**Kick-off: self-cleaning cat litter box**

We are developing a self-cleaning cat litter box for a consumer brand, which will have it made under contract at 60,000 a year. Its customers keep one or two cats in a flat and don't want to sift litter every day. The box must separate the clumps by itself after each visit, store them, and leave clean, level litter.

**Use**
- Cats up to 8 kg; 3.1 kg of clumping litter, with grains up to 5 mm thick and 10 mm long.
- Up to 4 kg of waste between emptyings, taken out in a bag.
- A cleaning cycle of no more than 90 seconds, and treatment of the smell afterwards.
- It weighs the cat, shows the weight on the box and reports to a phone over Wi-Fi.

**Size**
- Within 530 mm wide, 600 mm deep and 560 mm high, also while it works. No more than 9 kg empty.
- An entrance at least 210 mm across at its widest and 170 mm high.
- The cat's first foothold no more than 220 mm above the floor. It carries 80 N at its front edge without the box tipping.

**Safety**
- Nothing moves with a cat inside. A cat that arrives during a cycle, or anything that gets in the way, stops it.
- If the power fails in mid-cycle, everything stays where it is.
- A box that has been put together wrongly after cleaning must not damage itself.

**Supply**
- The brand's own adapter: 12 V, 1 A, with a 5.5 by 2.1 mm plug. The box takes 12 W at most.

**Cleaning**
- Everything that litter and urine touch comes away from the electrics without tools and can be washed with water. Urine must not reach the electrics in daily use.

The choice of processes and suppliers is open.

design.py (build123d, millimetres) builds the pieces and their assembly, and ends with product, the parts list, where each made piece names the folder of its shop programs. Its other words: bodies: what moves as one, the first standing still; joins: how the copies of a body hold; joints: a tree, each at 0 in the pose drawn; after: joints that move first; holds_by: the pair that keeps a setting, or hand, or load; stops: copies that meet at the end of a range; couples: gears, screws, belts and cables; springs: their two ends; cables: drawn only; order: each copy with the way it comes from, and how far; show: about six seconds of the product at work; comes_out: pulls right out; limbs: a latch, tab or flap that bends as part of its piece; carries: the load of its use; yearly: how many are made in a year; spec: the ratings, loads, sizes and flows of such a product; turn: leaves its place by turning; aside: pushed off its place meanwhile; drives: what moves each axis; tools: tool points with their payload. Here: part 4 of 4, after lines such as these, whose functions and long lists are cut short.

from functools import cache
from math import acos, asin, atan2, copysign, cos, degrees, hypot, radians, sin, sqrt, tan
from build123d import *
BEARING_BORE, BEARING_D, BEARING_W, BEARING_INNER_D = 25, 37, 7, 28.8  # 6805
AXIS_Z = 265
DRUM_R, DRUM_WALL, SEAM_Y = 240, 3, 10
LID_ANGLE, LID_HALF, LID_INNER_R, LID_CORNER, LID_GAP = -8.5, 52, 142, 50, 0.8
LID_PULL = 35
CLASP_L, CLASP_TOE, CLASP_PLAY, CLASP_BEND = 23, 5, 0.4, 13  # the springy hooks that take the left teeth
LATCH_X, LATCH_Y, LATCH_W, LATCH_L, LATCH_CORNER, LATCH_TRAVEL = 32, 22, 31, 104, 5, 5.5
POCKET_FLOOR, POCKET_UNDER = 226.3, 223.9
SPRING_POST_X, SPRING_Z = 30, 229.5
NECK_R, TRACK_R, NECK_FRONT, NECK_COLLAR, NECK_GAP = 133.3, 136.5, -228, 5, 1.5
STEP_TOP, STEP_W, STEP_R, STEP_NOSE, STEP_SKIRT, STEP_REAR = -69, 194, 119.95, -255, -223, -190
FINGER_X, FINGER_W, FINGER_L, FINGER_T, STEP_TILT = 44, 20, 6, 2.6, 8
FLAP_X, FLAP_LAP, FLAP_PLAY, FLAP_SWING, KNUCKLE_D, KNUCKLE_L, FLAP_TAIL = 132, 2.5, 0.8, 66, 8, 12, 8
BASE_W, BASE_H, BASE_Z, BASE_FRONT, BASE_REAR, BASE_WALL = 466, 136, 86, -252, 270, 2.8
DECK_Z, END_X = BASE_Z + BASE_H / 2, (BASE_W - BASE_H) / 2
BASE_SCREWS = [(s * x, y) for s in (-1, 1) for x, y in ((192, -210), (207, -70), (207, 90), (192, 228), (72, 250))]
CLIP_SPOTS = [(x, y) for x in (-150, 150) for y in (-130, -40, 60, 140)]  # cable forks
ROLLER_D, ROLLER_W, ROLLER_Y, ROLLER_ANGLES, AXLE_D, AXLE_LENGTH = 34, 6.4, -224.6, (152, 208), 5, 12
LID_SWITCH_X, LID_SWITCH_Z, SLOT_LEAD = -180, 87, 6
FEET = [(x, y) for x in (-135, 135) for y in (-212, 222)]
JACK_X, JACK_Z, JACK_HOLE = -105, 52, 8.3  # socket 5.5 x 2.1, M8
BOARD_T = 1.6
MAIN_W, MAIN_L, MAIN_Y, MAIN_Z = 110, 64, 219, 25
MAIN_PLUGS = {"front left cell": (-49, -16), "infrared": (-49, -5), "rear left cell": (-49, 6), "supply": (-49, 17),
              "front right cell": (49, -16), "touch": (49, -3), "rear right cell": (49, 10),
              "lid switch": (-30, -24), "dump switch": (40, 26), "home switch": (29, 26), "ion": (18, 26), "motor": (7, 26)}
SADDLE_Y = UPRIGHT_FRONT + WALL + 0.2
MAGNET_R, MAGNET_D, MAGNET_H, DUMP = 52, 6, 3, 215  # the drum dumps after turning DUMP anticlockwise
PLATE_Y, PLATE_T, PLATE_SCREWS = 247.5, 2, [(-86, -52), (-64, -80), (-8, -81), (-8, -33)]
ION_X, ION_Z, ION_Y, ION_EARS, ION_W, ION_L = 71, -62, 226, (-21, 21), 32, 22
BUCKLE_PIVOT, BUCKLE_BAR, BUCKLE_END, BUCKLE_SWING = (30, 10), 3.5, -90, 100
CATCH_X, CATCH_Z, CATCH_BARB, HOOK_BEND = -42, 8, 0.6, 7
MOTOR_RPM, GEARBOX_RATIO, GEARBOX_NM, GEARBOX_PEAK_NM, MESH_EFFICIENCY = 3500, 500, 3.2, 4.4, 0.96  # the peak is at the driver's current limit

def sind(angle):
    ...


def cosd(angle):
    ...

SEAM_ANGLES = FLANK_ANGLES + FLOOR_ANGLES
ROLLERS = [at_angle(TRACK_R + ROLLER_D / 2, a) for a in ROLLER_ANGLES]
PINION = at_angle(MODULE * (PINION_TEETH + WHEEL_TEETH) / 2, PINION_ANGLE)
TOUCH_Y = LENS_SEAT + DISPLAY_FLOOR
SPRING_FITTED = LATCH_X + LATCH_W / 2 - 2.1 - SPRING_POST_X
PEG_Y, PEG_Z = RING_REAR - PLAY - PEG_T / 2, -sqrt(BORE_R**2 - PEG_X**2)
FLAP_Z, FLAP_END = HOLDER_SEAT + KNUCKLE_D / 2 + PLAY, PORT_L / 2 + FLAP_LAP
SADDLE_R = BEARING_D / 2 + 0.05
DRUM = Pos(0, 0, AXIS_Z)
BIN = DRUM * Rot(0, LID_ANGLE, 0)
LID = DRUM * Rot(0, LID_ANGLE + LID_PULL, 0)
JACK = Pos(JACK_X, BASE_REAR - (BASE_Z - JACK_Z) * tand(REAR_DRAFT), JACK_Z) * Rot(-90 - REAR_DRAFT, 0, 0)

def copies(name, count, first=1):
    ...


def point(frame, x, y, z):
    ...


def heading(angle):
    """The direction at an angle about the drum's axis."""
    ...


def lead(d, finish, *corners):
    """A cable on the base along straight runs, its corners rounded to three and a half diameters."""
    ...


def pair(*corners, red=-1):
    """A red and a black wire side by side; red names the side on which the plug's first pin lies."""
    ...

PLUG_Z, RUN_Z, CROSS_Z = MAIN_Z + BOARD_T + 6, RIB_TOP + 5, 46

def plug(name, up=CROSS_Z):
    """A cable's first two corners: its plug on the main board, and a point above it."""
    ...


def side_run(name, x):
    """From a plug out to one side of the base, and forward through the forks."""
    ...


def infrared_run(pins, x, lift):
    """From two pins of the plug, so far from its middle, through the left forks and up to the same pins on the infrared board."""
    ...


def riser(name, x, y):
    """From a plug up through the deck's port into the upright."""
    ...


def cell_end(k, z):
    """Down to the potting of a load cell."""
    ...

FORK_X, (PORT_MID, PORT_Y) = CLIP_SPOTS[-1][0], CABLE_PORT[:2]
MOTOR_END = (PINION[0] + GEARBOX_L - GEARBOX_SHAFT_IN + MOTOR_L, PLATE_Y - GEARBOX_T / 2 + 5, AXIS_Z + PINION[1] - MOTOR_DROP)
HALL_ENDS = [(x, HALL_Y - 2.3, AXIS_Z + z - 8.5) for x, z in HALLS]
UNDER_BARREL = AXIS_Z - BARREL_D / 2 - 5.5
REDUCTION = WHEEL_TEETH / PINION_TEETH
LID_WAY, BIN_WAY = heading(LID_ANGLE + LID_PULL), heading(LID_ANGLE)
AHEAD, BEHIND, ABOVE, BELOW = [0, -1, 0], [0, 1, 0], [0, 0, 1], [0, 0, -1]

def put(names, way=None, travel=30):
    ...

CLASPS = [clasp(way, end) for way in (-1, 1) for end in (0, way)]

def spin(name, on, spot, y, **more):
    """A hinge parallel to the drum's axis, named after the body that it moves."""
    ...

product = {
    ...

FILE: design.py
    "joints": [
        spin("drum", "base", (0, 0), SADDLE_Y + BEARING_W / 2, range=[-360, 360]),
        spin("pinion", "base", PINION, PLATE_Y),
        spin("right roller", "base", ROLLERS[0], ROLLER_Y),
        spin("left roller", "base", ROLLERS[1], ROLLER_Y),
        spin("buckle", "base", BUCKLE_PIVOT, SADDLE_Y + BEARING_W / 2, range=[0, BUCKLE_SWING], holds_by=["Buckle-1", "Upright-1"],
             after={"buckle hook": HOOK_BEND}),
        {"name": "flap", "type": "hinge", "on": "drum", "moves": "flap", "at": point(BIN, FLAP_X, SEAM_Y, FLAP_Z), "axis": BEHIND, "range": [0, FLAP_SWING]},
        {"name": "lid", "type": "slide", "on": "drum", "moves": "lid", "at": point(LID, 0, SEAM_Y, DRUM_R), "axis": LID_WAY, "range": [0, 120],
         "comes_out": True,
         "holds_by": ["Latch bolt-1", "Drum front-1"], "after": {"latch": LATCH_TRAVEL, **{limb["name"]: CLASP_BEND for limb in CLASPS}}},
        {"name": "latch", "type": "slide", "on": "lid", "moves": "latch", "at": point(LID, LATCH_X, LATCH_Y, POCKET_FLOOR),
         "axis": heading(LID_ANGLE + LID_PULL - 90), "range": [0, LATCH_TRAVEL]},
    ],
    "limbs": [{"name": "buckle hook", "of": "Buckle-1", "box": [[CATCH_X - 4, CATCH_Z - 5, -BEARING_W - 1], [CATCH_X + 2, SADDLE_R - 0.5, 1]],
               "at": point(DRUM, CATCH_X - 1.1, SADDLE_Y + BEARING_W / 2, SADDLE_R), "axis": BEHIND, "range": [0, HOOK_BEND]},
              *CLASPS],
    "stops": [
        *[{"joint": "flap", "at": at, "between": ["Bin flap-1", "Bag holder-1"]} for at in (0, FLAP_SWING)],
        {"joint": "lid", "at": 0, "between": ["Bin lid-1", "Drum front-1"]},
        {"joint": "buckle", "at": BUCKLE_SWING, "between": ["Buckle-1", "Upright-1"]},
        *[{"joint": "latch", "at": at, "between": ["Latch-1", "Bin lid-1"]} for at in (0, LATCH_TRAVEL)],
    ],
    "couples": [
        {"follows": "pinion", "drive": "drum", "ratio": -REDUCTION, "between": ["Pinion-1", "Coupling wheel-1"]},
        *[{"follows": f"{side} roller", "drive": "drum", "ratio": -2 * TRACK_R / ROLLER_D, "between": [f"Roller-{k}", "Drum front-1"], "friction": True}
          for k, side in ((1, "right"), (2, "left"))],
    ],

    "springs": [{"copy": "Latch spring-1", "from": ["lid", point(LID, SPRING_POST_X, LATCH_Y, SPRING_Z)],
                 "to": ["latch", point(LID, SPRING_POST_X + SPRING_FITTED, LATCH_Y, SPRING_Z)]}],
    "drives": [{"joint": "drum", "by": ["Gearmotor-1", "Gearmotor shaft-1"], "rated": GEARBOX_NM * REDUCTION * MESH_EFFICIENCY,
                "peak": GEARBOX_PEAK_NM * REDUCTION * MESH_EFFICIENCY,
                "speed": 6 * MOTOR_RPM / GEARBOX_RATIO / REDUCTION, "brake": False}],
    # The load that the drum turns: 3.1 kg of litter and 4 kg of waste.
    "tools": [{"on": "Floor tray-1", "at": [0, SEAM_Y, AXIS_Z - 200], "payload_kg": 7.1}],
    # 12 V, 1 A: from the outside adapter through the jack, the 1.25 A fuse F1 and the diode D1 of the main board. It feeds the H-bridge U3 and the ion unit.
    # 3.3 V, 0.5 A: from the step-down converter U1. It feeds the controller U2, the bridge converter U4 with the cells, the Hall switches and both small boards.
    # Gearmotor, plug J2: at most 0.65 A running, where U2 trips; the H-bridge U3 and its shunt hold it to 0.85 A in the first 0.3 s of a start.
    # Its worm locks itself, so there is no brake.
    # Load cells: four half bridges in one bridge on U4, plugs J3 to J6. Touch board with its three digits: I2C, plug J7. Infrared board: plug J8.
    # Hall switches for home, dump and lid: inputs of U2, plugs J9, J10 and J12.
    # Ion unit with its fan, 0.13 A, only while the drum is at home: transistor Q1, plug J11.
    # Added weight, the infrared sensor, the shunt's current and a touch on any key each make U2 stop the drum.
    # After a current trip or a touch U2 also turns it back 30 degrees, since the worm would hold a trapped cat.
    # No cycle starts while the load cells miss the lid's 0.6 kg. Its magnet must also pass the lid switch 133 degrees from home,
    # or the drum turns back there, 27 degrees before the edge of its opening would reach the cradle.
    # Each lead ends in a keyed plug, and those to the upright are 150 mm longer so that the base can be opened; drawn taut and bare
    "cables": [
        *pair(*plug("supply", JACK_Z), (JACK_X, MAIN_Y + MAIN_PLUGS["supply"][1], JACK_Z), point(JACK, 0, 0, -13), red=1),
        *[lead(2.2, "grey plastic", *side_run(name, s * (FORK_X + 2)), (s * (FORK_X + 2), FEET[k][1] + 9, RUN_Z), *cell_end(k, RUN_Z))
          for name, s, k in (("front left cell", -1, 0), ("front right cell", 1, 2))],
        *[lead(2.2, "grey plastic", *plug(name, CROSS_Z - 3), *cell_end(k, CROSS_Z - 3)) for name, k in (("rear left cell", 1), ("rear right cell", 3))],
        *pair(*infrared_run(-2, 3 - FORK_X, 3.5)),
        lead(2.2, "white plastic", *infrared_run(2, 0.4 - FORK_X, 0)),
        lead(2.8, "white plastic", *side_run("touch", FORK_X - 2), (FORK_X - 2, -150, RUN_Z), (END_X, -215, BASE_Z), (END_X, TOUCH_Y + BOARD_T + 6, BASE_Z)),
        *pair(*riser("motor", PORT_MID + 3, MOTOR_END[1]), (PORT_MID + 3, *MOTOR_END[1:]), MOTOR_END),
        *pair(*riser("ion", PORT_MID + 8, PORT_Y - 3), (PORT_MID + 8, PORT_Y - 3, DECK_Z + 10), (ION_X - 10, ION_Y + 8, DECK_Z + 25),
              (ION_X - 10, ION_Y + 8, AXIS_Z + ION_Z - ION_W / 2)),
        lead(2.2, "grey plastic", *plug("lid switch", CROSS_Z + 4), (-FORK_X - 2, MAIN_Y + MAIN_PLUGS["lid switch"][1], CROSS_Z + 4),
             *[(-FORK_X - 2, y, RUN_Z + 3.3) for y in (CLIP_SPOTS[-1][1] + 15, CLIP_SPOTS[-2][1] - 15)], (LID_SWITCH_X, SEAM_Y + 5.5, LID_SWITCH_Z - 30),
             (LID_SWITCH_X, SEAM_Y + 5.5, LID_SWITCH_Z - BOARD_T - 4.5)),
        lead(2.2, "grey plastic", *riser("dump switch", *HALL_ENDS[1][:2]), HALL_ENDS[1]),
        lead(2.2, "grey plastic", *riser("home switch", PORT_MID - 4, HALL_ENDS[0][1]), (PORT_MID - 4, HALL_ENDS[0][1], UNDER_BARREL),
             (*HALL_ENDS[0][:2], UNDER_BARREL), HALL_ENDS[0]),
    ],
    "order": [
        put("Base bottom-1"),
        *[put(copies(name, count), BELOW) for name, count in (("Load cell", 4), ("Cell holder", 4), ("Cell screw", 8), ("Foot", 4), ("Foot screw", 4),
                ("Foot pad", 4))],
        put("Main board-1", ABOVE, 100),
        put(copies("Main board screw", 4), ABOVE, 100),
        put("Jack-1", BEHIND),
        put("Jack nut-1", AHEAD, 12),
        {"group": "front", "steps": [
            put("Front panel-1"),
            put(copies("Sensor window", 2), AHEAD),
            put("Trim strip-1", AHEAD),
            {"group": "display", "steps": [put("Display housing-1"), put("Display rim-1", AHEAD), put("Display lens-1", AHEAD), put("Touch board-1", BEHIND)]},
            put("@display", AHEAD),
            put(copies("Display screw", 3), BEHIND),
            put("Sensor shroud-1", BEHIND),
            put("Infrared board-1", BEHIND),
            put(copies("Infrared board screw", 2), BEHIND),
        ]},
        put("@front", AHEAD),
        put(copies("Front screw", 4), BEHIND, 20),
        {"group": "top", "steps": [
            put("Base housing-1"),
            put("Hall switch-3", BELOW),
            put("Hall screw-3", BELOW),
            put("Upright-1", ABOVE),
            put(copies("Upright nut", 4), BEHIND, 50),
            put(copies("Upright bolt", 4), BELOW, 80),
            put(copies("Hall switch", 2) + ["Ion unit-1"], BEHIND, 60),
            put(copies("Hall screw", 2) + copies("Ion screw", 2), BEHIND, 60),
            {"group": "drive", "steps": [put(["Gearmotor-1", "Gearmotor shaft-1"]), put("Motor plate-1", BEHIND), put(copies("Motor screw", 4), BEHIND),
                                         put("Pinion-1", BEHIND)]},
            put("@drive", BEHIND, 60),
            put(copies("Plate screw", 4), BEHIND, 40),
            {"group": "wheel", "steps": [put("Coupling wheel-1"), put("Magnet-1", AHEAD), put(["Bearing outer ring-2", "Bearing inner ring-2"], BEHIND)]},
            put("@wheel", BEHIND, 50),
            put("Upright cover-1", BEHIND),
            put(copies("Cover screw", 6), BEHIND),
            *[step for k in (1, 2) for step in ({"group": f"roller {k}", "steps": [put(f"Roller-{k}"), put(f"Roller axle-{k}", AHEAD)]},
                    put(f"@roller {k}", ABOVE, 50))],
        ]},
        put("@top", ABOVE, 120),
        put(copies("Base screw", len(BASE_SCREWS)), BELOW, 130),
        {"group": "drum", "steps": [
            put("Drum rear-1"),
            put("Hub-1", BEHIND),
            *[put(f"Seam {name}-{k}", heading(angle + turn)) for k, angle in enumerate(SEAM_ANGLES, 1) for name, turn in (("strap", 180), ("screw", 0))],
            # The lining is built in the open, and the soft tray is drawn over its hem like a tyre
            {"group": "lining", "steps": [put("Liner rear-1"), put("Pocket wall-1", AHEAD, 230), put("Liner front-1", AHEAD, 240),
                                          put("Floor tray-1", BELOW, 100)]},
            put("@lining", AHEAD, 230),
            put(copies("Hub screw", 6), AHEAD, 220),
            put("Hub cap-1", AHEAD, 220),
            put(["Bearing inner ring-1", "Bearing outer ring-1"], BEHIND),
            put("Drum front-1", AHEAD, 240),
            put(copies("Drum screw", 2), BEHIND, 20),
            *[put(f"Seam screw-{k}", heading(angle)) for k, angle in enumerate(SEAM_ANGLES, len(SEAM_ANGLES) + 1)],
            put("Entrance ring-1", AHEAD),
            {"put": ["Urine barrier-1"], "path": [[0, 8, 0], [20, 0, 0], [0, 110, 0], [400 * way for way in BIN_WAY]]},
            put(copies("Ring screw", 6), BEHIND, 60),
            {"put": ["Sieve-1"], "path": [[60, 0, 0], [0, 0, 450]]},
            {"group": "holder", "steps": [put("Bag holder-1"), put("Bin flap-1", BIN_WAY), put("Pivot pin-2", AHEAD), put("Pivot pin-3", BEHIND)]},
            {"group": "bin", "steps": [put("Waste bin-1"), put("@holder", BIN_WAY, 130)]},
            put("@bin", BIN_WAY, 200),
        ]},
        put("Buckle-1", AHEAD),
        put("Pivot pin-1", AHEAD),
        {**put("@drum", ABOVE, 330), "aside": {"Buckle-1": [115, 0, 220]}},
        {"group": "lid", "steps": [put("Bin lid-1"), put("Latch spring-1", LID_WAY), put("Latch-1", LID_WAY),
                                   *[put(names, heading(LID_ANGLE + LID_PULL + 180)) for names in ("Lid magnet-1", "Latch bolt-1", copies("Latch screw", 4))]]},
        put("@lid", LID_WAY, 200),
        {"put": ["Step-1"], "turn": {"at": point(DRUM, 0, STEP_REAR + 2, PEG_Z), "axis": [1, 0, 0], "angle": -STEP_TILT},
         "path": [[0, -FINGER_L * cosd(STEP_TILT), FINGER_L * sind(STEP_TILT)], [0, 0, 12], [0, -80, 0]]},
    ],
    "show": [
        {"move": {"drum": -120}, "seconds": 1.5},
        {"move": {"drum": -DUMP, "flap": FLAP_SWING}, "seconds": 1.3},
        {"move": {"drum": -145}, "seconds": 0.8},
        {"move": {"drum": -80, "flap": 0}, "seconds": 0.7},
        {"move": {"drum": 30}, "seconds": 1.2},
        {"move": {"drum": 0}, "seconds": 0.5},
    ],
    # A cat of 8 kg on 3.1 kg of litter
    "carries": [{"on": ["Floor tray-1"], "newtons": 110}],
    "spec": {"size": [480, 530, 505], "grams": 7260, "volts": 12, "watts": 12,
             "loads": [{"on": "Step-1", "newtons": 80, "way": BELOW}, {"joint": "drum", "newton_metres": 10.5}]},
}
